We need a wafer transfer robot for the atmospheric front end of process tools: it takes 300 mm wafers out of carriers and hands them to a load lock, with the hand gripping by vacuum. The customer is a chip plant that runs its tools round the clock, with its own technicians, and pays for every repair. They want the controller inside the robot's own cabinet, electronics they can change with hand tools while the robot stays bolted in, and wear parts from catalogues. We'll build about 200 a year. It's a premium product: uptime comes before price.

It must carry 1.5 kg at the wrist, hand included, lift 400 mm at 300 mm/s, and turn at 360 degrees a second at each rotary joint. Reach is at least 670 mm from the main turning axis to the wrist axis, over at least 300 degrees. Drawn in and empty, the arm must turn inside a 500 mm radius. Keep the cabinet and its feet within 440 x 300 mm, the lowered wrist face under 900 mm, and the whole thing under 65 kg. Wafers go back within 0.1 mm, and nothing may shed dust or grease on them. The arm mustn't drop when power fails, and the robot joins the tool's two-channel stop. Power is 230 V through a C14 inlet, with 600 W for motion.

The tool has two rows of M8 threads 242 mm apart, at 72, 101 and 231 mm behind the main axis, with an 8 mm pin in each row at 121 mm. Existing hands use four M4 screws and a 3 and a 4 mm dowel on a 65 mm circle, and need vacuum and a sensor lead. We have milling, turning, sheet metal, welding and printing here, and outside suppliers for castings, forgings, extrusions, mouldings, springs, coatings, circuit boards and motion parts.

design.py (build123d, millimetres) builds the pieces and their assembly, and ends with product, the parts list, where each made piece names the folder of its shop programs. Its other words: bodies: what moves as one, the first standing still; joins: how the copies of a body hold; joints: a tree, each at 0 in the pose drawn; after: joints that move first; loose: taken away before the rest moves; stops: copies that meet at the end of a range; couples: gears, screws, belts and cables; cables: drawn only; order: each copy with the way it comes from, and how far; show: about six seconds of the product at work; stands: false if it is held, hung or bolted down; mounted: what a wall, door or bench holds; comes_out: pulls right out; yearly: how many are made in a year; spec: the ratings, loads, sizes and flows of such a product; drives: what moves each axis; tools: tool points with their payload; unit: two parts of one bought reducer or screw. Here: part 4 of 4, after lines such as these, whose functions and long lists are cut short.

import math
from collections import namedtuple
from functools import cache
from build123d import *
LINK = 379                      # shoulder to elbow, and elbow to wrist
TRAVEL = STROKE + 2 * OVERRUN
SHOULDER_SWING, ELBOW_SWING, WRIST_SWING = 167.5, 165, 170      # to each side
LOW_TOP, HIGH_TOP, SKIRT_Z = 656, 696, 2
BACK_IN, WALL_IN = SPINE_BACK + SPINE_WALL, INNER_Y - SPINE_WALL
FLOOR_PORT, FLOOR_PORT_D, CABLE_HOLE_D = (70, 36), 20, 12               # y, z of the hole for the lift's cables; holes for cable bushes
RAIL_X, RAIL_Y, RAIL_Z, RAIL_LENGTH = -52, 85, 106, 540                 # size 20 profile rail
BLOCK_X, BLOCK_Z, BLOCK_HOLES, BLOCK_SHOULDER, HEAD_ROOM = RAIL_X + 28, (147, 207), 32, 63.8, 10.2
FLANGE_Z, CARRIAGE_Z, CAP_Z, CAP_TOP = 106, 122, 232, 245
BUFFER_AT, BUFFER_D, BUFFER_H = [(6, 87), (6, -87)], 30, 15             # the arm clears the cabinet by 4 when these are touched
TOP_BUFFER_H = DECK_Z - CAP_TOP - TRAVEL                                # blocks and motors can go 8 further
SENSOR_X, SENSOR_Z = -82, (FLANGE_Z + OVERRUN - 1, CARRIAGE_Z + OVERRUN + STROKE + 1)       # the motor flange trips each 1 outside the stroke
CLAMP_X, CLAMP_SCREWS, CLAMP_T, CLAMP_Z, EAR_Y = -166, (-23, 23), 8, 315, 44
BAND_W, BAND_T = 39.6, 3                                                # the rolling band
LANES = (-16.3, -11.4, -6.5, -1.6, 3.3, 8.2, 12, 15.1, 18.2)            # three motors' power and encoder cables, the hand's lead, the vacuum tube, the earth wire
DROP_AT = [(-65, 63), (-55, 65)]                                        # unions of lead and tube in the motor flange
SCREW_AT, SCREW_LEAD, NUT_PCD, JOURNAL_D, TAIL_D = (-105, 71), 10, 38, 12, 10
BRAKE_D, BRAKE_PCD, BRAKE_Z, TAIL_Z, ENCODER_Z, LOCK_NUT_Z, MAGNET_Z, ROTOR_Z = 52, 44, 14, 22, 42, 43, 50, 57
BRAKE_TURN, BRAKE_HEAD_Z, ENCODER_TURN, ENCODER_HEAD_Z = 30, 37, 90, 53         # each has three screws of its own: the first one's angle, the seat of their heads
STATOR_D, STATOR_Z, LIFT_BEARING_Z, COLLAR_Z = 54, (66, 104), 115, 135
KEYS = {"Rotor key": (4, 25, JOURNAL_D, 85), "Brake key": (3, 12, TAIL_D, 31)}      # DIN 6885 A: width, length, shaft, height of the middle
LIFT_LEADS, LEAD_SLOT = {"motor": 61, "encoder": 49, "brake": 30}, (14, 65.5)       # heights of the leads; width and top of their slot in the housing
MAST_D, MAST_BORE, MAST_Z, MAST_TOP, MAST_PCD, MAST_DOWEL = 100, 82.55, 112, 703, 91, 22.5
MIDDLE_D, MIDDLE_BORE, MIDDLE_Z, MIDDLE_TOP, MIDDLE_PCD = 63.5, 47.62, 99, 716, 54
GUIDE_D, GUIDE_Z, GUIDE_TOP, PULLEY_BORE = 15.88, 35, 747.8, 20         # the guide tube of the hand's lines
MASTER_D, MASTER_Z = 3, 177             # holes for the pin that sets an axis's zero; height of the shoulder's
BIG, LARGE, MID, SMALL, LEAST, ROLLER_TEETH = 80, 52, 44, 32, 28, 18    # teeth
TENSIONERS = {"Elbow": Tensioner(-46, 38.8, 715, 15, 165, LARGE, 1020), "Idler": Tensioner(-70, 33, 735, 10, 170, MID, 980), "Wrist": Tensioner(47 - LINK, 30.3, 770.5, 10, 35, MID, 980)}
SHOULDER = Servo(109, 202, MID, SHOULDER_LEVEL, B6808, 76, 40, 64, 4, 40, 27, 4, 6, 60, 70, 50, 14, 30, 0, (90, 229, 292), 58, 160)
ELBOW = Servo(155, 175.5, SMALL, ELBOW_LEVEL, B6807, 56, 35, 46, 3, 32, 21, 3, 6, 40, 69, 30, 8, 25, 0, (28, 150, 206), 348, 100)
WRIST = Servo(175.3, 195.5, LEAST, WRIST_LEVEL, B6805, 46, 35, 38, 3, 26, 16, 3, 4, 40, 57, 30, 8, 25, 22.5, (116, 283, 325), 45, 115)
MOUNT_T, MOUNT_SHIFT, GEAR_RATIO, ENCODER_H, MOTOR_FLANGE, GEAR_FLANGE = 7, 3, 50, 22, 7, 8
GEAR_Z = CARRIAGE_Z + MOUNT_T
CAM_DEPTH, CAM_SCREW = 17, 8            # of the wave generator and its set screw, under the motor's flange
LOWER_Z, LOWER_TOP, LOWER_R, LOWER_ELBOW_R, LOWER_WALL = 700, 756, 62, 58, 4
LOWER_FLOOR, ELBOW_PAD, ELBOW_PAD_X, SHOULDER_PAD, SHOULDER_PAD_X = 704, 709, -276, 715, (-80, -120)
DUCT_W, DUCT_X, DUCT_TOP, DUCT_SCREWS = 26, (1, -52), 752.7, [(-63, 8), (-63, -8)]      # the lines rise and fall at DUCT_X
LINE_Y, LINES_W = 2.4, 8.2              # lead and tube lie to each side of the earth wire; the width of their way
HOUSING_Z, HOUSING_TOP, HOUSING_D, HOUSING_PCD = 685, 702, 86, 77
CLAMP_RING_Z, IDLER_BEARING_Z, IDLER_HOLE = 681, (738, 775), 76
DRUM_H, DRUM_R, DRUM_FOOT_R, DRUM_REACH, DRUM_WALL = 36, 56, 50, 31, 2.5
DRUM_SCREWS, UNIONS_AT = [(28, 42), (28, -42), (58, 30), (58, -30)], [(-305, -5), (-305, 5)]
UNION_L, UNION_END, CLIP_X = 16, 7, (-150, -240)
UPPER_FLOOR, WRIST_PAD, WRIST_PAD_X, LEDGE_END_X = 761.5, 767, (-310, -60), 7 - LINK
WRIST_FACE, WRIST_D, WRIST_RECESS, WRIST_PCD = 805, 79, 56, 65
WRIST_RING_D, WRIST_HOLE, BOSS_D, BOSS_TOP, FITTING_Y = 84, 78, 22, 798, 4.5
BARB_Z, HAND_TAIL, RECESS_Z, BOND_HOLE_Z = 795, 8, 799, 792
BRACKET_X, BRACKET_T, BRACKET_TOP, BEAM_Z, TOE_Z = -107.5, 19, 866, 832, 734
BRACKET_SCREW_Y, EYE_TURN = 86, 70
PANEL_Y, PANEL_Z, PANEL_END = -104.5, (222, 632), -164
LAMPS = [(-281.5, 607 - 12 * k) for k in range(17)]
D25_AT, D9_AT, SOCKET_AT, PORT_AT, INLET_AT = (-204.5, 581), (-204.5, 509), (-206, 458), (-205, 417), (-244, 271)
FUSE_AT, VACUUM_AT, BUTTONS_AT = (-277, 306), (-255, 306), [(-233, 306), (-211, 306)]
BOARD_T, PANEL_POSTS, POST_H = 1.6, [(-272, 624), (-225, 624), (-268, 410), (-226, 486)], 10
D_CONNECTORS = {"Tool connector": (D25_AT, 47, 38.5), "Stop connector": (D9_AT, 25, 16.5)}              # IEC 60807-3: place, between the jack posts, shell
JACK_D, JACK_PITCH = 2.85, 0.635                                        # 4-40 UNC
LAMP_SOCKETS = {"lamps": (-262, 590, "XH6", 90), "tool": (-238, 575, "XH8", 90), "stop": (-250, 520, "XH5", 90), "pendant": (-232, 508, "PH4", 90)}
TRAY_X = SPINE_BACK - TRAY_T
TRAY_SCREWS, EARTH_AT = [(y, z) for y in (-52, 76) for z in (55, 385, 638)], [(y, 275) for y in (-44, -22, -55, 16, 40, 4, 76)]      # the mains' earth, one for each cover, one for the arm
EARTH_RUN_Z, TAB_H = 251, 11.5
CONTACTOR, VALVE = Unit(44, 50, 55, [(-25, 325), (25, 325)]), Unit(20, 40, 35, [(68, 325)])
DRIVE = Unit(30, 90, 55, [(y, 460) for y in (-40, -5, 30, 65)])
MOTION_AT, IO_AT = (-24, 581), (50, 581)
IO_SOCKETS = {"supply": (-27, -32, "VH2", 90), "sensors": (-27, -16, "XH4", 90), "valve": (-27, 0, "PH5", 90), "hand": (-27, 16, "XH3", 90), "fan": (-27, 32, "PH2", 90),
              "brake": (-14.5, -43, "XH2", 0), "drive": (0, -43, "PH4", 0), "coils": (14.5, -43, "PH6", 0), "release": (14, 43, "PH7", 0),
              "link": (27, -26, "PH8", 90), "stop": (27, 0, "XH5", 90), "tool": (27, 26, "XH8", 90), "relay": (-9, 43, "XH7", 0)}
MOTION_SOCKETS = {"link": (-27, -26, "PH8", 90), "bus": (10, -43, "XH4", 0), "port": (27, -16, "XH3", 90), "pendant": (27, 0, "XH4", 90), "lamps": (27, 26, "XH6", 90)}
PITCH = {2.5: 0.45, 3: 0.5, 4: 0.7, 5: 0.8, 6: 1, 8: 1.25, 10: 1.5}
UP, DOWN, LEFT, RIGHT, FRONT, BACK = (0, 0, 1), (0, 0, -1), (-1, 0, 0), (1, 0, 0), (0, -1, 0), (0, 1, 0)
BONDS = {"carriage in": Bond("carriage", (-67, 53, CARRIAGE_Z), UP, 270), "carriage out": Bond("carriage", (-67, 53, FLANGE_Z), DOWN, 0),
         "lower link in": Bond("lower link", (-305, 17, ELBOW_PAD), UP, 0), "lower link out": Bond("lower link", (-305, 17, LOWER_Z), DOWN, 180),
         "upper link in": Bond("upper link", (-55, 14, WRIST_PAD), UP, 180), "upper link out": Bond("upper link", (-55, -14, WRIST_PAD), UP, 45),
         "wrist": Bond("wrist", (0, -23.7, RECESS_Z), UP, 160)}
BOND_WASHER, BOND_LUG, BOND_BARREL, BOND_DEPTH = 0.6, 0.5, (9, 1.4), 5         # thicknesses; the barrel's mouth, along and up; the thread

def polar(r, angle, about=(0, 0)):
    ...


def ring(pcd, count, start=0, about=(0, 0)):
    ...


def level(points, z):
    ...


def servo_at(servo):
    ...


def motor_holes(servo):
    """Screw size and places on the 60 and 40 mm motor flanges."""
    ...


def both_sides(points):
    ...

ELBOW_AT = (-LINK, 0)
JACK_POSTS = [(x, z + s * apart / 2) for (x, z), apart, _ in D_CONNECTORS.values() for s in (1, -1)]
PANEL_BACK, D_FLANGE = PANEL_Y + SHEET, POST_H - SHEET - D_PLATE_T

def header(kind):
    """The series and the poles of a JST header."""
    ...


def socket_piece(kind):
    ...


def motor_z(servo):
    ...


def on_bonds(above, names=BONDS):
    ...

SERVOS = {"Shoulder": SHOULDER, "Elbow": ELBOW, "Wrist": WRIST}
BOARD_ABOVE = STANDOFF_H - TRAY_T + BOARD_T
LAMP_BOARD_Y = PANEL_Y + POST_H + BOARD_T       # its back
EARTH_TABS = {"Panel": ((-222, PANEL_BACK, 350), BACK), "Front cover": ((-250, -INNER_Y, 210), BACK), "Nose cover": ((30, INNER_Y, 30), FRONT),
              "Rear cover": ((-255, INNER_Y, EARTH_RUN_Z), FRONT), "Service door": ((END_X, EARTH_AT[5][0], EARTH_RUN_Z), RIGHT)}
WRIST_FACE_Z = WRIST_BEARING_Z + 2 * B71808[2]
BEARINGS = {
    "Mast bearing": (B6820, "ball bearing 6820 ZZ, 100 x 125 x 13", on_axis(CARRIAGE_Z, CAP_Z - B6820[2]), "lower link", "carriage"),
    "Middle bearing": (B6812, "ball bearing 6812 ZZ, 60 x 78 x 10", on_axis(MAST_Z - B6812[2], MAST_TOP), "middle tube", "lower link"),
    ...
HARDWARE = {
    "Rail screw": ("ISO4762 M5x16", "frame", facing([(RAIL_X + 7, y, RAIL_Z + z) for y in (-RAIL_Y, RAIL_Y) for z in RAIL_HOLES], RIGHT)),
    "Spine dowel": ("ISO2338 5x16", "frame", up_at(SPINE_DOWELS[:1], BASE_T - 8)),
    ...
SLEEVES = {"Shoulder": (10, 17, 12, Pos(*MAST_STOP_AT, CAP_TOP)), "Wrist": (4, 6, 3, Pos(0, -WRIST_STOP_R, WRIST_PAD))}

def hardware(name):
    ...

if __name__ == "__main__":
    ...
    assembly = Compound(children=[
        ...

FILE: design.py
        *hardware("Elbow pulley diamond pin"),  # Elbow pulley diamond pin
        *hardware("Shaft dowel"),  # Shaft dowel
        *hardware("Shaft screw"),  # Shaft screw
        *hardware("Hub dowel"),  # Hub dowel
        *hardware("Hub diamond pin"),  # Hub diamond pin
        *hardware("Hub screw"),  # Hub screw
        *hardware("Upper lid screw"),  # Upper lid screw
        *hardware("Spindle screw"),  # Spindle screw
        *hardware("Wrist stop"),  # Wrist stop
        *hardware("Cap screw"),  # Cap screw
        *hardware("Wrist pin"),  # Wrist pin
        *hardware("Wrist dowel"),  # Wrist dowel
        *hardware("Wrist flange screw"),  # Wrist flange screw
        *hardware("Bond screw"),  # Bond screw
        *hardware("Bracket screw"),  # Bracket screw
    ])


# ======================================================================== Cables

def route(d, finish, *legs):
    """A cable along corners, which it rounds at 3.2 diameters, or at a corner's fourth number; a name among them is the body that holds those after it."""
    corners = []
    for leg in legs:
        if isinstance(leg, str):
            body = leg
        else:
            corners.append((body, Vector(leg[:3]), leg[3] if len(leg) > 3 else 3.2 * d))
    ways = [(b - a).normalized() for (_, a, _), (_, b, _) in zip(corners, corners[1:])]
    through = [(corners[0][0], corners[0][1], ways[0])]
    for (body, corner, radius), before, after in zip(corners[1:], ways, ways[1:]):
        run = radius * math.tan(math.radians(before.get_angle(after)) / 2)
        through += [(body, corner - before * run, before), (body, corner + after * run, after)][run < 0.1:]
    through.append((corners[-1][0], corners[-1][1], ways[-1]))
    kept = [point for point, last in zip(through, [None] + through) if not last or (point[1] - last[1]).length > 0.5]
    return {"d": d, "finish": finish, "through": [[body, [round(v, 2) for v in at], [round(v, 3) for v in way]] for body, at, way in kept]}


def plug(board, name, out=0):
    """The mouth of a board's socket, or a point out in front of it."""
    if board == "panel":
        x, z, kind, _ = LAMP_SOCKETS[name]
        return x, LAMP_BOARD_Y + header(kind)[0].high + out, z
    (y, z), (u, v, kind, _) = (IO_AT, IO_SOCKETS[name]) if board == "io" else (MOTION_AT, MOTION_SOCKETS[name])
    return TRAY_X - BOARD_ABOVE - header(kind)[0].high - out, y - u, z + v


def to_plug(board, name, x):
    return (x, *plug(board, name)[1:]), plug(board, name)


def to_lug(k, x):
    (y, z), barrel = EARTH_AT[k], TRAY_X - 3.2
    return (x, y, EARTH_RUN_Z), (barrel, y, EARTH_RUN_Z), (barrel, y, z - 14)


def bond(cover, *way):
    """A cover's earth wire, from its tab."""
    at, out = EARTH_TABS[cover]
    return route(2, GREEN, "frame", tuple(Vector(at) + Vector(out) * TAB_H), *way)


def rolling_loop(lane, z):
    """From the window in the spine, through the fixed clamp, round the hanging loop at nine times the band's thickness, and up through the moving clamp."""
    x, fixed, moving = CLAMP_X + LANES[lane], WALL_IN - BAND_T / 2, EAR_Y + BAND_T / 2
    radius = (fixed - moving) / 2
    return (x, fixed, z), (x, fixed, CLAMP_Z - 12), (x, fixed, 70, radius), "carriage", (x, moving, 70, radius), (x, moving, FLANGE_Z - 2)


def motor_cables(k, servo, *via):
    """From a drive to its motor: the flat power cable and the encoder's, both made for rolling."""
    found = []
    for lane, finish in enumerate((ORANGE, GREY), 2 * k):
        x, y, z, top = CLAMP_X + LANES[lane], DRIVE.places[k][0] + 5 * (lane % 2), 358 + 4 * lane, motor_z(servo) + servo.length - 15 + 5 * (lane % 2)
        found.append(route(BAND_T, finish, "frame", (-246, y, DRIVE_Z[0]), (-246, y, z), (-246, WALL_IN - BAND_T / 2, z), *rolling_loop(lane, z), (x, EAR_Y + BAND_T / 2, top),
                           *[(*spot, top) for spot in via], (*polar(servo.side / 2 - 5, servo.aim, servo_at(servo)), top)))
    return found


def to_carriage(k):
    """The hand's lead (0) or vacuum tube (1), from the window to its union in the motor flange."""
    x, (a, b), z = CLAMP_X + LANES[6 + k], DROP_AT[k], 176 - 4 * k
    return *rolling_loop(6 + k, 386 + 6 * k), (x, EAR_Y + BAND_T / 2, z), (-100, 46 - 4 * k, z), (a, b, z), (a, b, CARRIAGE_Z + UNION_END)


def up_the_mast(y):
    """Up the guide tube, over the duct and along the lower link's floor."""
    (rise, fall), duct, pad, lower, r = DUCT_X, DUCT_TOP - 1.8, SHOULDER_PAD + 1.7, LOWER_FLOOR + 2.3, 9.6
    return "lower link", (rise, y, 70), (rise, y, duct, r), (fall, y, duct, r), (fall, y, pad, r), (-98, y, pad), (-140, y, lower), (-255, y, lower)


def round_the_elbow(y, low):
    """Round a slack coil in the drum that takes the elbow's turn, up the shaft, and down to the upper link's floor."""
    coil = [(*polar(44 - n, 67.5 + 45 * n, ELBOW_AT), low, 0.85 * (44 - n)) for n in range(14)]
    return *coil[:7], "upper link", *coil[7:-1], coil[-1][:3], (28 - LINK, y, low), (-LINK - 2, y, low), (-LINK - 2, y, 793.5), (-325, y, 793.5), (-265, y, UPPER_LINE_Z)


def through_arm(k, finish):
    """The same line in two more lengths: to its union in the drum, and on to the wrist."""
    s, (a, b), (u, v), low = 2 * k - 1, DROP_AT[k], UNIONS_AT[k], COIL_Z[k]
    return [route(3, finish, "carriage", (a, b, FLANGE_Z - UNION_END), (a, b, UNDER_Z), (DUCT_X[0], s * LINE_Y, UNDER_Z), *up_the_mast(s * LINE_Y), (-280, v, 727), (u, v, 727), (u, v, ELBOW_PAD + UNION_END)),
            route(3, finish, "lower link", (u, v, ELBOW_PAD - UNION_L - UNION_END), (u, v, low), *round_the_elbow(s * LINE_Y, low),
                  (3, s * LINE_Y, UPPER_LINE_Z), (3, s * LINE_Y, 777), (0, s * FITTING_Y, 785), (0, s * FITTING_Y, BOSS_TOP - HAND_TAIL))]


def lug(name, out=0):
    """The mouth of a bond lug's barrel, or a point out in front of it."""
    return tuple((on_bonds(BOND_WASHER, [name])[0] * Pos(BOND_BARREL[0] + out, 0, BOND_BARREL[1])).position)


def arm_earth():
    """From the tray to the wrist flange, a wire across each joint. The last is a tinned braid, coiled round the wrist cap's boss."""
    x, y, wall = CLAMP_X + LANES[8], EARTH_AT[6][0], WALL_IN - BAND_T / 2
    coil = [(*polar(16.3, 67.5 + 45 * n), BOND_HOLE_Z + 0.4 * (n + 1), 13) for n in range(20)]
    return [route(BAND_T, GREEN, "frame", *to_lug(6, -232)[::-1], (-232, y + 4.5, 280), (-232, y + 4.5, 398), (-232, wall, 398), *rolling_loop(8, 398), (x, EAR_Y + BAND_T / 2, 168), (-100, 38, 168),
                  (*lug("carriage in", 10)[:2], 168), lug("carriage in", 10), lug("carriage in")),
            route(1.5, GREEN, "carriage", lug("carriage out"), lug("carriage out", 8), (*lug("carriage out", 8)[:2], UNDER_Z - 2.3), (DUCT_X[0] + 1.3, 0, UNDER_Z - 2.3), *up_the_mast(0), (-268, 0, 708), lug("lower link in", 14), lug("lower link in")),
            route(1.5, GREEN, "lower link", lug("lower link out"), lug("lower link out", 6), (*lug("lower link out", 6)[:2], COIL_Z[2]), *round_the_elbow(0, COIL_Z[2]),
                  (-104, 0, UPPER_LINE_Z), (-92, 0, 769), lug("upper link in", 12), lug("upper link in")),
            route(1.5, "nickel", "upper link", lug("upper link out"), lug("upper link out", 10.8), (-34, 0, UPPER_LINE_Z), (3, 0, UPPER_LINE_Z), (3, 0, 774), (-1, 0, 783), (-1, 0, BOND_HOLE_Z),
                  (15.6, 0, BOND_HOLE_Z, 4.5), (15.6, 6.5, BOND_HOLE_Z), *coil[:10], "wrist", *coil[10:], lug("wrist", 6), lug("wrist"))]


UNDER_Z, COIL_Z, UPPER_LINE_Z = 25, [LOWER_Z - DRUM_H + z for z in (4.5, 7.7, 10.2)], UPPER_FLOOR + 2.3
DRIVE_Z, DRIVE_X = (415, 505), TRAY_X - DRIVE.deep
SUPPLY_TOP, RELAY_TOP, INLET_BACK, PORT_Y, PORT_Z = 240, 190, PANEL_Y + 45, *FLOOR_PORT
GREY, BLACK, RED, ORANGE, BLUE = "grey rubber", "black rubber", "red rubber", "orange rubber", "blue plastic"
BROWN, NEUTRAL, GREEN = "brown rubber", "blue rubber", "green rubber"

# Mains, 100 to 240 V, 6.8 A at most: inlet with switch and filter, the T8A fuse in the live core, then both supplies.
# Earth: from the inlet to a lug of its own on the bare tray, and from there by a wire to each cover, and by a chain of wires to carriage, lower link, upper link and wrist flange.
# 48 V, 12.5 A: motor supply, contactors 1 and 2 in series, then the four drives (12 A, 36 A peak) in a chain.
# 24 V, 6 A: logic supply to the I/O board's 3 A fuse, and on to the motion board, the drives' logic, safety relay, brake, coils, valve and fan.
# 5 V and 3.3 V, 0.5 A: regulators on the motion board, which also feeds the lamps; the I/O board makes its own 3.3 V.
# 3.6 V: the battery, through the drives' bus cable, keeps the turns of all four encoders while the power is off.
# Wrist, shoulder, elbow and lift motor: drives 1 to 4, each with a power cable, and one from its absolute encoder.
# Stop: two loops, each through the 9-pin connector and the pendant's stop and enabling contacts (or its bridging plug), to the safety relay. Its instant contact makes
#   the drives brake; 0.3 s later its two delayed contacts drop one contactor each. Its start loop runs through the reset button and both mirror contacts.
# Lift brake: it lifts only while drive 4's brake contact, both delayed contacts and the I/O board's watchdog are closed. By a switch of their own, the watchdog also drops both contactors.
# Brake release: the two-pole button feeds the brake past all of these, from the 24 V rail or from outside by the 9-pin connector; it has no way to the contactors, and the drive's dynamic brake lets the lift sink slowly.
# Limit sensors, vacuum switch and the hand's sensor: I/O board's inputs. Vacuum: panel inlet, valve, rolling loop, hollow joints, wrist.
CABLES = [
    route(2.5, BROWN, "frame", (-268, INLET_BACK, 277), (-268, -42, 277), (FUSE_AT[0], -42, FUSE_AT[1]), (FUSE_AT[0], PANEL_Y + 32, FUSE_AT[1])),
    route(2.5, BROWN, "frame", (FUSE_AT[0], PANEL_Y + 27, FUSE_AT[1] + 5), (FUSE_AT[0], PANEL_Y + 27, 325), (-284, -36, 325), (-284, -36, 254), (-240, -36, 254), (-240, -36, SUPPLY_TOP)),
    route(2.5, NEUTRAL, "frame", (-226, INLET_BACK, 271), (-226, -30, 271), (-226, -30, SUPPLY_TOP)),
    *[route(2.5, core, "frame", (x, 28, SUPPLY_TOP), (x, 28, 258), (x, 56, 258), (x, 56, SUPPLY_TOP)) for core, x in ((BROWN, -240), (NEUTRAL, -226))],
    route(3, GREEN, "frame", (-256, INLET_BACK, 262), (-256, EARTH_AT[0][0], 262), *to_lug(0, -236)),
    bond("Panel", (-222, -54, 350), (-266, -54, 330), (-266, -54, EARTH_RUN_Z), *to_lug(1, -266)),
    bond("Front cover", (-250, EARTH_AT[2][0], 210), *to_lug(2, -250)),
    bond("Nose cover", (30, 60, 30), (-30, 28, 20.2), (-186, 28, 20.2), (-186, 50, PORT_Z + 5.5), (-186, PORT_Y + 1, PORT_Z + 5.5), (-266, PORT_Y + 1, PORT_Z + 5.5), (-266, PORT_Y + 1, 200), *to_lug(3, -266)),
    bond("Rear cover", *to_lug(4, -255)),
    bond("Service door", *to_lug(5, -236)),
    route(6, RED, "frame", (-222, -15, SUPPLY_TOP), (-222, -15, 300)),
    route(6, RED, "frame", (-222, -20, 350), (-222, -20, 374), (-222, 20, 374), (-222, 20, 350)),
    route(6, RED, "frame", (DRIVE_X, 30, 325), (-284, 30, 325), (-284, 65, 428), (DRIVE_X, 65, 428)),
    *[route(5, RED, "frame", (DRIVE_X, y, z), (-280, y, z), (-280, y - 35, z), (DRIVE_X, y - 35, z)) for y, z in ((65, 445), (30, 455), (-5, 445))],
    route(4, RED, "frame", (-250, 74, SUPPLY_TOP), (-250, 74, 258), (-264, 96, 290), (-264, 96, 520), *to_plug("io", "supply", -264)),
    route(3, GREY, "frame", *to_plug("io", "link", -240)[::-1], *to_plug("motion", "link", -240)),
    route(3, GREY, "frame", *to_plug("motion", "bus", -240)[::-1], (-240, -34, DRIVE_Z[1])),
    *[route(3, GREY, "frame", (x, y, DRIVE_Z[1]), (x, y, 518), (x, y + 35, 518), (x, y + 35, DRIVE_Z[1])) for x, y in ((-252, -40), (-228, -5), (-252, 30))],
    route(3, GREY, "frame", *to_plug("io", "coils", -290)[::-1], (-290, 14, 490), (-290, 14, 338), (DRIVE_X, 14, 338)),
    route(3, GREY, "frame", (DRIVE_X, 12, 312), (-275, 12, 312), (-275, -14, 312), (DRIVE_X, -14, 312)),
    *[route(2, core, "frame", *to_plug("io", "valve", x)[::-1], (x, 90, 540), (x, 90, 360), (x, 68, z), (TRAY_X - VALVE.deep, 68, z)) for core, x, z in ((RED, -269.5, 337), (BLACK, -272, 332))],
    route(3, BLACK, "frame", *to_plug("io", "fan", -292)[::-1], (-292, 80, 560), (-292, 80, 70), (-280, 70, 32), (-280, 40, 32)),
    route(3, BLACK, "frame", *to_plug("io", "brake", -286)[::-1], (-286, 97, 490), (-286, 97, 60), (-245, PORT_Y + 5, PORT_Z - 1), (-175, PORT_Y + 5, PORT_Z - 1),
          (-155, SCREW_AT[1], LIFT_LEADS["brake"]), (SCREW_AT[0] - BRAKE_D / 2, SCREW_AT[1], LIFT_LEADS["brake"])),
    route(6, ORANGE, "frame", (DRIVE_X, 70, 475), (-282, 70, 475), (-282, 88, 430), (-278, 88, 80), (-278, PORT_Y - 3, PORT_Z), (-182, PORT_Y - 3, PORT_Z),
          (-150, SCREW_AT[1], LIFT_LEADS["motor"]), (SCREW_AT[0] - STATOR_D / 2 + 2, SCREW_AT[1], LIFT_LEADS["motor"])),
    route(3, GREY, "frame", (DRIVE_X, 77, 462), (-275, 77, 462), (-275, 80, 70), (-262, PORT_Y + 4.5, PORT_Z + 3), (-180, PORT_Y + 4.5, PORT_Z + 3),
          (-150, SCREW_AT[1], LIFT_LEADS["encoder"]), (SCREW_AT[0] - BRAKE_D / 2 - 1, SCREW_AT[1], LIFT_LEADS["encoder"])),
    *[route(2.5, BLACK, "frame", *to_plug("io", "sensors", -276 - 3 * k)[::-1], (-276 - 3 * k, 102, 530), (-276 - 3 * k, 102, 45), (-240, PORT_Y + 3 - 3 * k, PORT_Z - 5), (-165, PORT_Y + 3 - 3 * k, PORT_Z - 5),
            (-165, 20, 23), (SENSOR_X - 9 * k, -60, 23), (SENSOR_X - 9 * k, 2 - WALL_IN, 23), *[(SENSOR_X - 9, 2 - WALL_IN, z - 70), (SENSOR_X, 2 - WALL_IN, z - 40)][:2 * k], (SENSOR_X, 2 - WALL_IN, z - 20))
      for k, z in enumerate(SENSOR_Z)],
    route(3, GREY, "frame", *to_plug("io", "drive", -244)[::-1], (-244, 60, DRIVE_Z[1])),
    *[route(1.5, core, "frame", (x, 40, 392), (x, 40, DRIVE_Z[0])) for core, x in ((RED, -216), (BLACK, -220))],
    route(3, GREY, "frame", *to_plug("io", "relay", -291)[::-1], (-291, -52, 600), (-291, -52, 240), (-277, -58, 210), (-277, -58, RELAY_TOP)),
    route(3, GREY, "frame", (-268, -58, RELAY_TOP), (-268, -58, 212), (-290, -44, 244), (-290, -44, 340), (DRIVE_X, -40, 340)),
    route(3, BLACK, "frame", (-218, -68, RELAY_TOP), (-218, -68, 210), (BUTTONS_AT[1][0], -73, 240), (BUTTONS_AT[1][0], -73, BUTTONS_AT[1][1]), (BUTTONS_AT[1][0], PANEL_Y + 18, BUTTONS_AT[1][1])),
    route(3, BLACK, "frame", (BUTTONS_AT[0][0], PANEL_Y + 18, BUTTONS_AT[0][1]), (BUTTONS_AT[0][0], -72, BUTTONS_AT[0][1]), (-272, -66, 380), (-272, -62, 600), *to_plug("io", "release", -272)),
    route(4, GREY, "frame", plug("panel", "lamps"), plug("panel", "lamps", 14), *to_plug("motion", "lamps", -262)),
    route(4, GREY, "frame", plug("panel", "tool"), plug("panel", "tool", 14), (-246, -40, 596), *to_plug("io", "tool", -246)),
    route(4, GREY, "frame", plug("panel", "stop"), plug("panel", "stop", 14), (-256, -40, 566), *to_plug("io", "stop", -256)),
    route(3, GREY, "frame", (SOCKET_AT[0], PANEL_Y + 18, SOCKET_AT[1]), (SOCKET_AT[0], -73, SOCKET_AT[1]), (-232, -66, 490), (-232, -62, 555), *to_plug("motion", "pendant", -234)),
    route(3, GREY, "frame", (SOCKET_AT[0] - 4, PANEL_Y + 18, SOCKET_AT[1]), (SOCKET_AT[0] - 4, -76, SOCKET_AT[1]), plug("panel", "pendant", 12), plug("panel", "pendant")),
    route(3, BLUE, "frame", (PORT_AT[0], PANEL_Y + 22, PORT_AT[1]), (PORT_AT[0], -71, PORT_AT[1]), (-240, -68, 440), (-242, -62, 535), *to_plug("motion", "port", -242)),
    route(4, BLUE, "frame", (VACUUM_AT[0], PANEL_Y + 16, VACUUM_AT[1]), (VACUUM_AT[0], -72, VACUUM_AT[1]), (-256, -45, 291), (-270, 20, 288), (-232, 68, 286), (-232, 68, 305)),
    *motor_cables(0, WRIST, (-181, -8)),

    *motor_cables(1, SHOULDER, (-177, 14), (-166, -12)),
    *motor_cables(2, ELBOW),
    route(3, BLACK, "frame", *to_plug("io", "hand", -250)[::-1], (-250, WALL_IN - 1.5, 560), (-250, WALL_IN - 1.5, 386), *to_carriage(0)),
    route(3, BLUE, "frame", (-226, 68, 345), (-226, 68, 392), (-226, WALL_IN - 1.5, 392), *to_carriage(1)),
    *through_arm(0, BLACK),
    *through_arm(1, BLUE),
    *arm_earth(),
]


# ======================================================================== Product

def made(material, finish, *names):
    return {name: {"folder": name.lower().replace(" ", "_"), "material": material, "finish": finish} for name in names}


def bought(name, finish, grams, material="steel", threads=None):
    return {"bought": name, "finish": finish, "material": material, "grams": grams, **({"threads": threads} if threads else {})}


def thread(m, spots, way, depth, male=False, pitch=None):
    return [{"male": male, "d": m, "pitch": pitch or PITCH[m], "from": list(spot), "to": list(Vector(spot) + Vector(way) * depth)} for spot in spots]


def stud(m, depth, pitch=None):
    return thread(m, [(0, 0, 0)], DOWN, depth, True, pitch)


def geared_motor(name, watts, size, motor_grams, gear_grams):
    servo, gear = SERVOS[name], f"strain wave reducer size {size}, {GEAR_RATIO}:1, with cross-roller bearing and oil seals"
    motor, (m, holes) = f"servo motor 48 V {watts} W, 6000 rpm at most, with multi-turn absolute encoder", motor_holes(servo)
    return {f"{name} gear case": bought(gear, "aluminium", 0.72 * gear_grams, threads=thread(m, level(holes, servo.gear_h), DOWN, 8)),
            f"{name} flexspline": bought(gear, "steel", 0.19 * gear_grams, threads=thread(servo.out_m, level(ring(servo.out_pcd, servo.out_n), 0), UP, 9)),
            f"{name} wave generator": bought(gear, "steel", 0.09 * gear_grams, threads=thread(3, [(servo.shaft / 2 + 3, 0, CAM_DEPTH - CAM_SCREW)], LEFT, 3)),
            f"{name} motor": bought(motor, "black paint", 0.75 * motor_grams), f"{name} rotor": bought(motor, "steel", 0.25 * motor_grams)}


def copies(name, *numbers):
    """The copies of a piece: those numbered, or all of a standard part."""
    return [f"{name}-{k}" for k in numbers or range(1, len(HARDWARE[name][2]) + 1 if name in HARDWARE else 2)]


def first(name, count):
    return copies(name, *range(1, count + 1))


def ones(*names):
    return [f"{name}-1" for name in names]


def put(what, way=UP, travel=60):
    return {"put": what if isinstance(what, list) else [what] if what[0] == "@" else copies(what), "from": list(way), "travel": travel}


def fit(name, *numbers):
    """Screws and pins go in along their own axes."""
    size, _, places = HARDWARE[name]
    way = Plane(places[numbers[0] - 1 if numbers else 0]).z_dir
    return put(copies(name, *numbers), [round(v, 3) for v in way], 8 + (float(size.split("x")[1]) if "x" in size else 0))


def bearing(name, k, way, travel=40):
    return put([f"{name} inner-{k}", f"{name} outer-{k}"], way, travel)


def group(name, *steps):
    return {"group": name, "steps": list(steps)}


def servo_steps(name):
    return group(f"{name} servo", put(f"{name} mount"), put(ones(f"{name} gear case", f"{name} flexspline", f"{name} wave generator")), fit(f"{name} gear screw"),
                 put(ones(f"{name} motor", f"{name} rotor")), fit(f"{name} motor screw"), {**fit(f"{name} set screw"), "travel": 40})


def pulley_steps(name):
    return [group(f"{name} pulley", put(f"{name} motor pulley"), fit(f"{name} output dowel"), bearing(f"{name} support bearing", 1, UP, 80)), put(f"@{name} pulley", DOWN, 100), fit(f"{name} output screw"),
            put(f"{name} motor belt", DOWN, 80), put(GUIDES[name], DOWN), fit(f"{name} guide screw")]


def bond_steps(name):
    k, out = list(BONDS).index(name) + 1, BONDS[name].out
    return [put(copies("Bond lock washer", k), out), put(copies("Bond lug", k), out), fit("Bond screw", k)]


def board_sockets():
    """The copies that each board carries, numbered as sockets() places them."""
    held, count = {}, dict.fromkeys(SOCKET_KINDS, 0)
    for board, table in (("IO board", IO_SOCKETS), ("Motion board", MOTION_SOCKETS), ("Lamp board", LAMP_SOCKETS)):
        for _, _, kind, _ in table.values():
            count[kind] += 1
            held.setdefault(board, []).append(f"{socket_piece(kind)}-{count[kind]}")
    return held


def hinge(name, on, moves, at, swing=None):
    return {"name": name, "type": "hinge", "on": on, "moves": moves, "at": list(at), "axis": list(UP), **({"range": [-swing, swing]} if swing else {})}


def pressed(name, into, count=None):
    return [[copy, f"{into}-1", "press"] for copy in (first(name, count) if count else copies(name))]


HOISTED = 560       # the bracket's way up; its screws go with it
UNSCREWED, UNBOLTED = 360 * 10, 360 * (10 + HOISTED)
UNPACKED = {"rear bolt": UNBOLTED, "front bolt": UNBOLTED, "bracket": HOISTED}
WHITE, PANEL_PAINT, SATIN = "#e4dacb paint", "#a9a89b paint", "aluminium"
GUIDES = {"Shoulder": ["Large belt guide-1"], "Elbow": ["Small belt guide-1"], "Wrist": ["Wrist belt guide-1"]}
SOCKET_KINDS = sorted({kind for table in (IO_SOCKETS, MOTION_SOCKETS, LAMP_SOCKETS) for _, _, kind, _ in table.values()})
BOARD_SOCKETS = board_sockets()
BLACK_SCREWS = ("Front seam screw", "Rear seam screw", "End screw", "Door screw", "Inlet screw", "Ring screw", "Bracket screw", "Wrist flange screw", *[f"{name} output screw" for name in SERVOS])
LIFT_MOTOR, LIFT_BRAKE = f"frameless servo motor {STATOR_D} mm, 48 V 400 W", "spring-applied holding brake 24 V 7 W, 2 N m"
BALL_SCREW, INLET = f"ball screw 16 x {SCREW_LEAD} with machined ends and tapped flange nut", "mains inlet C14 250 V 10 A with filter and two-pole switch"
MOVING = {
    "carriage": ones("Carriage", "Motor flange", "Top plate", "Ball nut", "Shoulder sleeve", "Lead union", "Vacuum union") + first("Rail block", 4) + first("Belt eccentric", 3) + ["Loop clamp-2"]
                + [f"{name} {part}-1" for name in SERVOS for part in ("mount", "gear case", "motor", "motor belt")],
    "ball screw": ones("Ball screw", "Lift rotor", "Brake disc", "Encoder magnet", "Lock nut", *KEYS),
    **{f"{name.lower()} gear": ones(f"{name} flexspline", f"{name} motor pulley") + GUIDES[name] for name in SERVOS},
    **{f"{name.lower()} rotor": ones(f"{name} rotor", f"{name} wave generator") for name in SERVOS},
    "lower link": ones("Mast", "Mast shim", "Mast pulley", "Stop collar", "Lower link", "Lower lid", "Elbow lid", "Elbow ring", "Elbow housing", "Elbow drum", "Elbow stop", "Elbow belt", "Idler belt", "Cable duct", "Guide tube",
                       "Small cable bush") + first("Wide roller", 2) + first("Roller", 2) + first("Line clip", 2) + ["Lead union-2", "Vacuum union-2"],
    "middle tube": ones("Middle tube", "Middle foot pulley", "Middle head pulley"),
    "inner tube": ones("Inner tube", "Inner foot pulley", "Inner head pulley", "Guide bush"),
    "upper link": ones("Upper link", "Upper lid", "Elbow shaft", "Elbow clamp ring", "Elbow pulley", "Idler spacer", "Elbow hub", "Wrist spindle", "Wrist cap", "Wrist ring", "Wrist belt", "Wrist sleeve",
                       "Blanking plug", "Hand vacuum fitting", "Hand socket") + copies("Roller", 3, 4) + copies("Line clip", 3, 4) + ["Small cable bush-2"],
    "idler": ones("Elbow idler"),
    "wrist": ones("Wrist hub", "Wrist flange"),
    "bracket": ones("Lifting bracket", "Eyebolt"), "rear bolt": ["Bracket screw-1"], "front bolt": ["Bracket screw-2"],
}

product = {
    "name": "Wafer transfer robot",
    "yearly": 200,
    "pieces": {
        **made("aluminium 6061-T6", SATIN, "Deck riser", "Deck", "Buffer post", "Tray", "Lift housing", "Lift cap", "Carriage"),
        **made("mild steel S235", "nickel", "Motor flange"),
        **made("aluminium 6061-T6", SATIN, "Top plate", "Mast", "Middle tube", "Inner tube", "Guide tube",
               *[f"{name} {part}" for name in SERVOS for part in ("mount", "motor pulley")], "Large belt guide", "Small belt guide", "Wrist belt guide", "Stop collar", "Mast pulley", "Middle foot pulley", "Middle head pulley",
               "Inner foot pulley", "Inner head pulley", "Lower link", "Lower lid", "Elbow lid", "Upper link", "Upper lid", "Elbow housing", "Elbow clamp ring", "Elbow pulley",
               "Elbow idler", "Idler spacer", "Elbow hub", "Wrist hub", "Wrist flange", "Wrist cap", "Base plate"),
        **made("aluminium 6063-T6", SATIN, "Spine"),
        **made("aluminium 6061-T6", WHITE, "Lifting bracket"),
        **made("aluminium 5052-H32", WHITE, "Front cover", "Rear cover", "Service door", "Box top", "Nose cover", "Nose top"),
        **made("aluminium 5052-H32", PANEL_PAINT, "Panel"),
        **made("aluminium 5052-H32", "#18221e paint", "Connector plate"),
        **made("alloy steel 42CrMo4", "blackened steel", "Belt eccentric"),
        **made("stainless steel 303", "stainless steel", "Elbow shaft", "Wrist spindle"),
        **made("stainless steel 304", "stainless steel", "Mast shim", "Elbow stop"),
        **made("acetal (POM)", "black plastic", "Shoulder ring", "Elbow ring", "Wrist ring", "Loop clamp"),
        **made("PA12", "black plastic", "Elbow drum", "Cable duct"),
        **made("FR4", "green plastic", "Motion board", "IO board"),
        **made("FR4", "#18221e plastic", "Lamp board"),
        **{name: {"bought": size, "finish": "blackened steel" if name in BLACK_SCREWS else PANEL_PAINT if size.startswith("STUD") else "stainless steel"} for name, (size, _, _) in HARDWARE.items()},
        **{f"{name} {side}": bought(label, "steel", share * size[3]) for name, (size, label, *_) in BEARINGS.items() for side, share in (("inner", 0.35), ("outer", 0.65))},
        **geared_motor("Shoulder", 200, 17, 900, 680), **geared_motor("Elbow", 100, 14, 500, 340), **geared_motor("Wrist", 50, 11, 350, 180),
        "Lift motor": bought(f"stator of a {LIFT_MOTOR}", "black paint", 480), "Lift rotor": bought(f"rotor of a {LIFT_MOTOR}", "steel", 160),
        "Lift brake": bought(LIFT_BRAKE, "zinc steel", 290, threads=thread(3, level(ring(BRAKE_PCD, 3, ENCODER_TURN), ENCODER_Z), DOWN, 7)), "Brake disc": bought(LIFT_BRAKE, "steel", 35),
        "Lift encoder": bought("multi-turn absolute ring encoder, 5 V, in an aluminium case with socket", "aluminium", 55, "aluminium"), "Encoder magnet": bought("magnet ring for a ring encoder, bore 12", "steel", 22),
        "Lock nut": bought("self-locking shaft nut M12 x 1", "blackened steel", 13, threads=thread(JOURNAL_D, [(0, 0, 0)], UP, MAGNET_Z - LOCK_NUT_Z, pitch=1)),
        **{name: bought(f"parallel key DIN 6885 A {wide} x {wide} x {long}", "steel", round(0.0075 * wide * wide * long, 1)) for name, (wide, long, *_) in KEYS.items()},
        "Ball screw": bought(BALL_SCREW, "chrome", 880, threads=thread(JOURNAL_D, [(0, 0, ENCODER_Z)], UP, 11, True, 1)),
        "Ball nut": bought(BALL_SCREW, "steel", 220, threads=thread(5, level(ring(NUT_PCD, 4, 45), 0), DOWN, 10)),
        "Rail": bought(f"linear guide rail size 20 x {RAIL_LENGTH}", "steel", 1120),
        "Rail block": bought("linear guide ball block size 20, short, preloaded", "steel", 150, threads=thread(5, [(s * BLOCK_HOLES / 2, 28, 0) for s in (1, -1)], FRONT, 7)),
        **{name: bought(f"polyurethane buffer {BUFFER_D} x {high:.0f} with M6 stud", "#c98a2b plastic", round(10 + 0.85 * high), "TPU", stud(6, 10)) for name, high in (("Buffer", BUFFER_H), ("Top buffer", TOP_BUFFER_H))},
        **{f"{name} sleeve": bought(f"polyurethane bumper sleeve {0.97 * bore:.1f} x {outside} x {high}, 90 Shore A", "#c98a2b plastic", round(0.001 * (outside ** 2 - bore ** 2) * high, 1), "TPU")
           for name, (bore, outside, high, _) in SLEEVES.items()},
        "Limit sensor": bought("inductive proximity sensor 24 V, flat, 4 mm range on all metals", "black plastic", 15, "PBT-GF30"),
        **{name: bought(f"toothed tension roller HTD 5M, {ROLLER_TEETH} teeth, for a belt of {wide}, on ball bearings and an eccentric bush with hexagon socket", "aluminium", 2.8 * wide) for name, wide in (("Roller", 10), ("Wide roller", 15))},
        **{f"{name} belt": bought(f"toothed belt HTD {length}-5M-{wide}, polyurethane with steel cords", "black rubber", round(0.004 * length * wide), "TPU")
           for name, length, wide in (("Shoulder motor", 535, 25), ("Elbow motor", 500, 20), ("Wrist motor", 490, 10), *[(name, t.length, t.wide) for name, t in TENSIONERS.items()])},
        "Eyebolt": bought("shoulder eyebolt M10", "zinc steel", 65, threads=stud(10, 17)),
        "Panel standoff": bought(f"blind self-clinching standoff M3 x {POST_H}", PANEL_PAINT, 0.6, threads=thread(3, [(0, 0, POST_H)], DOWN, 6)),
        "Light pipe": bought("press-fit light pipe 3 mm, smoked", "#262a26 plastic", 0.1, "PC"),
        **{name: bought(f"D-sub socket, {poles} poles, upright, with 4-40 inserts", colour, grams, "PBT-GF30", thread(JACK_D, level(both_sides([(0, D_CONNECTORS[name][1] / 2)]), D_FLANGE), DOWN, 5.5, pitch=JACK_PITCH))
           for name, poles, colour, grams in (("Tool connector", 25, "#4a434a plastic", 11), ("Stop connector", 9, "#35565c plastic", 5))},
        "Jack post": bought("D-sub jack post 4-40 UNC", "nickel", 0.7, "brass", stud(JACK_D, 6, JACK_PITCH)),
        "Pendant socket": bought("round panel socket M16, 8 poles", "black plastic", 15, "PA6-GF30", stud(16, 6, 1)),
        "Service port": bought("8P8C panel coupler, push-in", "#3c3e3a plastic", 8, "ABS"),
        "Fuse holder": bought("panel fuse holder 250 V with fuse 5 x 20 T8A", "black plastic", 10, "PBT-GF30 V0", stud(12, 6, 0.75)),
        "Vacuum inlet": bought("push-in bulkhead fitting M12 for 6 and 4 mm tube", "#4b4a42 plastic", 14, "brass", stud(12, 6, 0.75)),
        "Push button": bought("push button 12 mm, two poles, 24 V 1 A", "black plastic", 7, "PA6-GF30", stud(12, 6, 0.75)),
        **{name: bought(f"thin lock nut M{m} x {pitch}", "nickel", m / 6, "brass", thread(m, [(0, 0, 0)], UP, 3, pitch=pitch)) for name, m, pitch in (("Fitting nut", 12, 0.75), ("Socket nut", 16, 1))},
        "Mains inlet": bought(INLET, "black plastic", 110, "PA6-GF30 V0"), "Mains rocker": bought(INLET, "white plastic", 3, "PA6-GF30 V0"),
        "Motor supply": bought("enclosed power supply 100-240 V to 48 V 600 W", "aluminium", 1100, "aluminium"),
        "Logic supply": bought("enclosed power supply 100-240 V to 24 V 150 W", "aluminium", 420, "aluminium"),
        "Contactor": bought("contactor 48 V DC 25 A, coil 24 V, with mirror contact", "grey plastic", 220, "PA6-GF30 V0"),
        "Vacuum valve": bought("3/2 solenoid vacuum valve 24 V 1 W with vacuum switch", "#2f5f9a plastic", 70, "PBT-GF30"),
        "Servo drive": bought("servo drive 48 V 12 A, 36 A peak, CAN, with soft start, quick stop input, braking resistor, dynamic brake and brake contact", "#2b2f36 paint", 240, "aluminium"),
        "Safety relay": bought("safety relay 24 V, two channels, monitored start, with instant and delayed contacts", "#d8b72a plastic", 190, "PA6-GF30 V0"),
        "Encoder battery": bought("encoder backup battery 3.6 V, primary cell with fuse, in its case", "black plastic", 20, "ABS"),
        "Earth lock washer": bought("toothed lock washer DIN 6797 A M4", "zinc steel", 0.2), "Earth lug": bought("crimp ring lug M4, 1.5 mm2", "nickel", 1, "copper"),
        "Bond lock washer": bought("toothed lock washer DIN 6797 A M3", "stainless steel", 0.1), "Bond lug": bought("crimp ring lug M3, 0.5 to 1.5 mm2", "nickel", 0.4, "copper"),
        "Earth tab": bought("weld-on earth tab 6.3 mm, AlMg3", "aluminium", 0.4, "aluminium"),
        **{f"{size} cable bush": bought(f"push-in grommet bush for a {d} mm hole", "black plastic", 0.6, "PA6") for size, d in (("Large", FLOOR_PORT_D), ("Small", CABLE_HOLE_D))},
        "Lead union": bought("bulkhead coupling M6 for two sensor plugs, 4 poles", "nickel", 4, "brass", stud(6, UNION_L)),
        "Vacuum union": bought("bulkhead barb union M6 for 3 mm tube", "brass", 4, "brass", stud(6, UNION_L)),
        "Line clip": bought("self-adhesive cable clip", "white plastic", 0.5, "PA6"), "Blanking plug": bought(f"push-in blanking plug for a {MASTER_D} mm hole", "grey plastic", 0.1, "PA6"),
        "Guide bush": bought(f"plain bearing bush {GUIDE_D:.0f} x {PULLEY_BORE} x 12", "grey plastic", 2, "acetal (POM)"),
        "Fan guard": bought("finger guard for an 80 mm fan", "zinc steel", 25),
        "Fan": bought("fan 80 x 25, 24 V 2 W", "black plastic", 85, "PBT-GF30"),
        **{socket_piece(kind): bought(f"JST {kind[:2]} header, {poles} poles", "white plastic", round(series.grams * poles, 2), "PA6") for kind in SOCKET_KINDS for series, poles in [header(kind)]},
        "Hand vacuum fitting": bought("bulkhead barb fitting M5 for 3 mm tube", "brass", 2, "brass", stud(5, 4.5)),
        "Hand socket": bought("round sensor socket M5, 4 poles", "nickel", 2, "brass", stud(5, 4.5)),
    },
    "bodies": {"frame": ones("Base plate"), **{
        body: listed + [copy for name, (_, on, _) in HARDWARE.items() if on == body for copy in copies(name)]
        + [copy for name, (*_, places, inner, outer) in BEARINGS.items() for side, on in (("inner", inner), ("outer", outer)) if on == body for copy in first(f"{name} {side}", len(places))]
        + [f"Bond {part}-{k}" for k, spot in enumerate(BONDS.values(), 1) if spot.body == body for part in ("lock washer", "lug", "screw")]
        for body, listed in MOVING.items()}},
    "joins": [
        ["Box top-1", "Front cover-1", "weld"], ["Nose top-1", "Nose cover-1", "weld"],      # TIG, ground flush
        *[[f"Earth tab-{k}", f"{cover}-1", "weld"] for k, cover in enumerate(EARTH_TABS, 1)],
        # Pins are m6 in holes reamed H7; both are drawn at their nominal size
        *pressed("Spine dowel", "Base plate"), *pressed("Flange dowel", "Carriage"), *pressed("Top plate dowel", "Carriage"), *pressed("Shoulder stop", "Top plate"),
        *pressed("Mast dowel", "Mast"), *pressed("Elbow pulley dowel", "Elbow shaft"), *pressed("Shaft dowel", "Elbow shaft"),
        *pressed("Hub dowel", "Upper link"), *pressed("Wrist stop", "Upper link"), *pressed("Wrist pin", "Wrist hub"), *pressed("Wrist dowel", "Wrist hub"),
        *pressed("Spine diamond pin", "Base plate"), *pressed("Flange diamond pin", "Carriage"), *pressed("Top plate diamond pin", "Carriage"),
        *pressed("Elbow pulley diamond pin", "Elbow shaft"), *pressed("Hub diamond pin", "Upper link"),
        *[join for name in SERVOS for join in pressed(f"{name} output dowel", f"{name} motor pulley") + pressed(f"{name} support bearing inner", f"{name} motor pulley")],
        *[join for name in SLEEVES for join in pressed(f"{name} sleeve", f"{name} stop")], ["Stop collar-1", "Mast-1", "clamp"],
        ["Wrist ring-1", "Upper lid-1", "snap"], ["Elbow ring-1", "Elbow lid-1", "snap"],
        *[[f"{name}-{k}", f"{into}-1", "press"] for name, k, into in (
            ("Mast bearing outer", 1, "Carriage"), ("Middle bearing outer", 1, "Mast pulley"), ("Middle bearing outer", 2, "Lower link"),
            ("Inner bearing outer", 1, "Middle foot pulley"), ("Inner bearing outer", 2, "Middle head pulley"), ("Idler bearing outer", 1, "Elbow idler"), ("Idler bearing inner", 1, "Elbow shaft"),
            ("End bearing inner", 1, "Ball screw"), ("Guide bush", 1, "Inner foot pulley"), ("Blanking plug", 1, "Upper link"))],
        *pressed("Mast bearing inner", "Mast", 2), *pressed("Elbow bearing outer", "Elbow housing", 2), *pressed("Wrist bearing outer", "Wrist hub", 2),
        ["Lift motor-1", "Lift housing-1", "glue"], ["Guide tube-1", "Cable duct-1", "glue"],
        *[[f"Line clip-{k}", f"{link} link-1", "glue"] for k, link in enumerate(("Lower", "Lower", "Upper", "Upper"), 1)],
        # These are clinched, ribbed or clipped in; their undercuts, ribs and clips are left off
        *pressed("Board standoff", "Tray"), *pressed("Panel nut", "Panel"), *pressed("Inlet nut", "Panel"), *pressed("Cover nut", "Front cover"), *pressed("Door nut", "Front cover"), *pressed("Service port", "Panel"),
        *pressed("Large cable bush", "Spine"), *pressed("Small cable bush", "Guide tube"), ["Small cable bush-2", "Elbow clamp ring-1", "press"],
        *pressed("Panel standoff", "Panel", len(PANEL_POSTS)), *pressed("Connector plate stud", "Panel"), *pressed("Light pipe", "Panel", len(LAMPS)),
        *[[copy, f"{board}-1", "solder"] for board, held in BOARD_SOCKETS.items() for copy in held], *[[copy, "Lamp board-1", "solder"] for copy in ones("Tool connector", "Stop connector")],
    ],
    "joints": [
        *[{"name": bolt, "type": "screw", "on": "frame", "moves": bolt, "at": [BRACKET_X, s * BRACKET_SCREW_Y, TOE_Z], "axis": list(UP), "pitch": PITCH[6], "range": [0, UNBOLTED], "comes_out": True}
          for bolt, s in (("rear bolt", 1), ("front bolt", -1))],
        {"name": "bracket", "type": "slide", "on": "frame", "moves": "bracket", "at": [BRACKET_X, 0, HIGH_TOP], "axis": list(UP), "range": [0, HOISTED], "loose": True,
         "after": {"rear bolt": UNBOLTED, "front bolt": UNBOLTED}},
        {"name": "lift", "type": "slide", "on": "frame", "moves": "carriage", "at": [RAIL_X, 0, BLOCK_Z[0]], "axis": list(UP), "range": [0, TRAVEL], "after": UNPACKED},
        {**hinge("shoulder", "carriage", "lower link", (0, 0, CAP_Z), SHOULDER_SWING), "after": UNPACKED},
        hinge("elbow", "lower link", "upper link", (*ELBOW_AT, HOUSING_TOP), ELBOW_SWING),
        hinge("wrist", "upper link", "wrist", (0, 0, WRIST_FACE_Z), WRIST_SWING),
        hinge("ball screw", "frame", "ball screw", (*SCREW_AT, COLLAR_Z)),
        hinge("middle tube", "lower link", "middle tube", (0, 0, MAST_TOP)),
        hinge("inner tube", "middle tube", "inner tube", (0, 0, MIDDLE_TOP)),
        hinge("idler", "upper link", "idler", (*ELBOW_AT, IDLER_BEARING_Z[0])),
        *[hinge(f"{name.lower()} {part}", "carriage", f"{name.lower()} {part}", (*servo_at(servo), z)) for name, servo in SERVOS.items() for part, z in (("gear", GEAR_Z), ("rotor", motor_z(servo)))],
    ],
    # Shoulder, elbow and wrist meet their stops up to 2 degrees beyond the ends of their ranges.
    "stops": [{"joint": "lift", "at": 0, "between": ["Motor flange-1", "Buffer-1"]}, {"joint": "lift", "at": TRAVEL, "between": ["Top plate-1", "Top buffer-1"]}],
    "couples": [
        {"follows": "ball screw", "drive": "lift", "ratio": -360 / SCREW_LEAD, "between": ones("Ball screw", "Ball nut"), "unit": True},
        {"follows": "shoulder gear", "drive": "shoulder", "between": ones("Shoulder motor pulley", "Mast pulley"), "belt": "Shoulder motor belt-1"},
        {"follows": "middle tube", "drive": "elbow", "between": ones("Middle head pulley", "Elbow pulley"), "belt": "Elbow belt-1"},
        {"follows": "elbow gear", "drive": "middle tube", "between": ones("Elbow motor pulley", "Middle foot pulley"), "belt": "Elbow motor belt-1"},
        {"follows": "idler", "drive": "wrist", "between": ones("Elbow idler", "Wrist hub"), "belt": "Wrist belt-1"},
        {"follows": "inner tube", "drive": "idler", "between": ones("Inner head pulley", "Elbow idler"), "belt": "Idler belt-1"},
        {"follows": "wrist gear", "drive": "inner tube", "between": ones("Wrist motor pulley", "Inner foot pulley"), "belt": "Wrist motor belt-1"},
        *[{"follows": f"{name.lower()} rotor", "drive": f"{name.lower()} gear", "ratio": -GEAR_RATIO, "between": ones(f"{name} wave generator", f"{name} flexspline"), "unit": True} for name in SERVOS],
    ],
    # The lift's motor gives 1.27 N m, at 90% through its screw. The gears bear 21, 7 and 3.5 N m, the elbow's and the wrist's 20 and 8.3 at peak; the shoulder drive's current limit sets its peak.
    # The wrist's motor also turns with the shoulder
    "drives": [
        {"joint": "lift", "by": ones("Lift motor", "Lift rotor"), "rated": 700, "peak": 2100, "speed": 300, "brake": True},
        {"joint": "shoulder", "by": ones("Shoulder motor", "Shoulder rotor"), "rated": 34, "peak": 67, "speed": 360},
        {"joint": "elbow", "by": ones("Elbow motor", "Elbow rotor"), "rated": 9.6, "peak": 27, "speed": 360, "with": "shoulder"},
        {"joint": "wrist", "by": ones("Wrist motor", "Wrist rotor"), "rated": 3.5, "peak": 8.3, "speed": 360, "with": "elbow"},
    ],
    "tools": [{"on": "Wrist flange-1", "at": [0, 0, WRIST_FACE], "payload_kg": 1.5}],
    "cables": CABLES,
    "order": [
        put("Base plate"), fit("Spine dowel"), fit("Spine diamond pin"),
        group("spine", put("Spine"), put("Large cable bush", LEFT), put(first("Rail", 2), RIGHT), fit("Rail screw"), put(first("Limit sensor", 2), BACK), fit("Sensor screw"), put("Loop clamp", FRONT), fit("Fixed clamp screw")),
        put("@spine"), put(first("Buffer post", 2)), fit("Base screw"), put(first("Buffer", 2)),
        put(ones("Lift brake", "Brake disc")), fit("Brake screw"), put("Lift encoder"), fit("Encoder screw"),
        # The end bearing is pressed on first, while the ball screw's bare tail can stand on the anvil.
        group("lift shaft", put(ones("Ball screw", "Ball nut")), bearing("End bearing", 1, UP), put("Lift cap", DOWN, 130), bearing("Lift bearing", 2, DOWN, 130), bearing("Lift bearing", 1, DOWN, 120),
              put("Rotor key", RIGHT, 20), put("Lift rotor", DOWN, 110), put("Encoder magnet", DOWN), put("Lock nut", DOWN), put("Brake key", RIGHT, 20)),
        group("lift drive", put("Lift housing"), put("Lift motor", DOWN, 110), put("@lift shaft", UP, 130), fit("Lift cap screw")),
        put("@lift drive", UP, 700), fit("Lift motor screw"),
        *[servo_steps(name) for name in SERVOS],
        group("mast", put("Mast"), bearing("Mast bearing", 2, DOWN, 140)),
        group("top plate", put("Top plate"), fit("Shoulder stop"), put("Shoulder sleeve")),
        group("carriage", put("Carriage"), bearing("Mast bearing", 1, DOWN), fit("Flange dowel"), fit("Flange diamond pin"), fit("Top plate dowel"), fit("Top plate diamond pin"), put(first("Rail block", 4), LEFT, 80), fit("Block screw"), put("Motor flange", DOWN), fit("Flange screw"),
              put(ones("Lead union", "Vacuum union")), put(["Loop clamp-2"], BACK), fit("Moving clamp screw"), *bond_steps("carriage in"), *bond_steps("carriage out"), put(first("Belt eccentric", 3)),
              # One screw, left slack, keeps each mount until the belts are on and the eccentrics have tensioned them; then all nine are tightened.
              *[put(f"@{name} servo", UP, 200) for name in SERVOS], put("Mount washer"), fit("Mount screw", 1, 4, 7), put("@mast", UP, 160),
              group("mast pulley", put("Mast pulley"), bearing("Middle bearing", 1, UP), put("Mast shim")), put("@mast pulley", DOWN), fit("Mast foot screw"), *pulley_steps("Shoulder"),
              put("Middle tube", UP, 620), group("middle foot", put("Middle foot pulley"), bearing("Inner bearing", 1, UP)), put("@middle foot", DOWN), fit("Middle foot screw"), *pulley_steps("Elbow"),
              put("Inner tube", UP, 650), group("inner foot", put("Inner foot pulley"), put("Guide bush", DOWN)), put("@inner foot", DOWN), fit("Inner foot screw"), *pulley_steps("Wrist"),
              fit("Mount screw", 2, 3, 5, 6, 8, 9), put("@top plate", UP, 490), fit("Top plate screw"), put("Stop collar", UP, 470), fit("Stop collar screw")),
        put("@carriage", UP, 660), fit("Nut screw"),
        group("deck", put("Deck"), put(first("Top buffer", 2), DOWN)), put(first("Deck riser", 2)), put("@deck", UP, 100), fit("Deck screw"),
        *[group(board, put(board), put(held, BACK if board == "Lamp board" else LEFT), *[put(ones("Tool connector", "Stop connector"), FRONT)][:board == "Lamp board"]) for board, held in BOARD_SOCKETS.items()],
        group("tray", put("Tray"), put("Board standoff", RIGHT, 20), put(ones("Motor supply", "Logic supply", "Vacuum valve", "Safety relay", "Encoder battery") + first("Contactor", 2) + first("Servo drive", 4), LEFT), fit("Unit screw"),
              put(first("Earth lock washer", len(EARTH_AT)), LEFT), put(first("Earth lug", len(EARTH_AT)), LEFT), fit("Earth screw"), put("@Motion board", LEFT), put("@IO board", LEFT), fit("Board screw")),
        put("Fan guard", LEFT, 100), put("Fan", LEFT, 100), fit("Fan screw"), put("@tray", LEFT, 120), fit("Tray screw"),
        group("panel", put("Panel"), put(first("Panel standoff", len(PANEL_POSTS)), FRONT), put("Connector plate stud", FRONT), fit("Panel nut"), fit("Inlet nut"), put("Earth tab", BACK), put(first("Light pipe", len(LAMPS)), FRONT),
              put(ones("Pendant socket", "Service port", "Fuse holder", "Vacuum inlet") + first("Push button", 2), FRONT), put(first("Fitting nut", 4) + ones("Socket nut"), BACK),
              put(ones("Mains inlet", "Mains rocker"), FRONT), fit("Inlet screw"),
              put("Connector plate", BACK), fit("Connector plate nut"), put("@Lamp board", BACK), put(first("Jack post", len(JACK_POSTS)), FRONT), fit("Lamp board screw")),
        put("@panel", FRONT, 80), fit("Panel screw"),
        group("box", put("Front cover"), put("Box top"), put(["Earth tab-2"], BACK), fit("Cover nut"), fit("Door nut")), {"put": ["@box"], "path": [[-3, 0, 0], [0, -12, 0], [-320, 0, 0]]}, fit("End screw"),
        group("nose", put("Nose cover"), put("Nose top"), put(["Earth tab-3"], FRONT)), put("@nose", RIGHT, 180),
        group("rear", put("Rear cover"), put(["Earth tab-4"], FRONT)), put("@rear", BACK), fit("Front seam screw"), fit("Rear seam screw"),
        group("door", put("Service door"), put(["Earth tab-5"], RIGHT)), put("@door", LEFT), fit("Door screw"),
        put("Shoulder ring"), fit("Ring screw"), fit("Mast dowel"),
        group("housing", put("Elbow housing"), bearing("Elbow bearing", 1, UP), bearing("Elbow bearing", 2, UP)),
        group("shaft", put("Elbow shaft"), fit("Shaft dowel"), fit("Elbow pulley dowel"), fit("Elbow pulley diamond pin")),
        group("lower link", put("Lower link"), put(["Lead union-2", "Vacuum union-2"]), put(first("Line clip", 2)), bearing("Middle bearing", 2, DOWN), *bond_steps("lower link in"), *bond_steps("lower link out"),
              put("Elbow stop"), fit("Elbow stop washer"), fit("Elbow stop screw"), put("@housing", DOWN), fit("Housing screw"), put("@shaft", UP, 90), put("Elbow clamp ring", DOWN), fit("Clamp ring screw"), put(["Small cable bush-2"], DOWN), put("Elbow drum", DOWN), fit("Drum screw")),
        put("@lower link"), fit("Mast head screw"),
        put("Elbow pulley", UP, 90), fit("Elbow pulley screw"), put("Elbow belt", UP, 90),
        group("middle head", put("Middle head pulley"), bearing("Inner bearing", 2, DOWN)), put("@middle head"), fit("Middle head screw"), put(first("Wide roller", 2)), fit("Elbow tensioner screw"),
        put("Inner head pulley"), fit("Inner head screw"), put("Idler belt", UP, 70),
        group("idler", put("Elbow idler"), bearing("Idler bearing", 1, DOWN), put("Idler spacer"), bearing("Idler bearing", 2, UP)), put("@idler", UP, 70), put(first("Roller", 2)), fit("Idler tensioner screw"),
        group("duct", put("Cable duct"), put("Guide tube", DOWN), put("Small cable bush", DOWN)), put("@duct", UP, 760), fit("Duct screw"),
        group("elbow lid", put("Elbow lid"), put("Elbow ring")), put("@elbow lid"), fit("Elbow lid screw"), put("Lower lid"), fit("Lower lid screw"),
        group("upper link", put("Upper link"), fit("Hub dowel"), fit("Hub diamond pin"), fit("Wrist stop"), put("Wrist sleeve"), put("Blanking plug", DOWN), put(copies("Line clip", 3, 4)), put("Wrist spindle"), fit("Spindle screw"),
              *bond_steps("upper link in"), *bond_steps("upper link out")),
        put("@upper link"), put("Wrist belt"),
        group("wrist hub", put("Wrist hub"), fit("Wrist pin"), fit("Wrist dowel"), bearing("Wrist bearing", 1, UP), bearing("Wrist bearing", 2, UP)), put("@wrist hub"),
        put(copies("Roller", 3, 4)), put("Elbow hub"), fit("Hub screw"), fit("Shaft screw"), fit("Wrist tensioner screw"),
        group("wrist cap", put("Wrist cap"), put("Hand vacuum fitting"), put("Hand socket")), put("@wrist cap"), fit("Cap screw"),
        group("upper lid", put("Upper lid"), put("Wrist ring")), put("@upper lid"), fit("Upper lid screw"), put("Wrist flange"), fit("Wrist flange screw"), *bond_steps("wrist"),
        put("Lifting bracket", UP, 140), fit("Bracket screw"), put("Eyebolt"),
    ],
    "show": [
        {"move": {"rear bolt": UNSCREWED, "front bolt": UNSCREWED}, "seconds": 0.3}, {"move": UNPACKED, "seconds": 0.5},
        {"move": {"lift": 300}, "seconds": 1.1}, {"move": {"shoulder": 60, "elbow": -120, "wrist": 60}, "seconds": 1}, {"move": {"lift": 312}, "seconds": 0.3},
        {"move": {"shoulder": 0, "elbow": 0, "wrist": 0}, "seconds": 0.9}, {"move": {"shoulder": -90, "lift": 120}, "seconds": 0.9},
        {"move": {"shoulder": -160, "elbow": 140, "wrist": -70}, "seconds": 1}, {"move": {"lift": 108}, "seconds": 0.3}, {"move": {"shoulder": -90, "elbow": 0, "wrist": 0}, "seconds": 0.9},
    ],
    "stands": False, "mounted": ones("Base plate"),
    "spec": {
        "grams": 55800,
        "volts": 230, "watts": 600,
        "flows": [{"of": "air", "bar": 0.8, "in": [0, FITTING_Y, BOSS_TOP + 5], "out": [0, FITTING_Y, BOSS_TOP - HAND_TAIL + 1], "bore": 1.4},
                  {"of": "air", "bar": 0.8, "in": [VACUUM_AT[0], PANEL_Y + 15, VACUUM_AT[1]], "out": [VACUUM_AT[0], PANEL_Y - 3, VACUUM_AT[1]], "bore": 2.5}],
    },
}
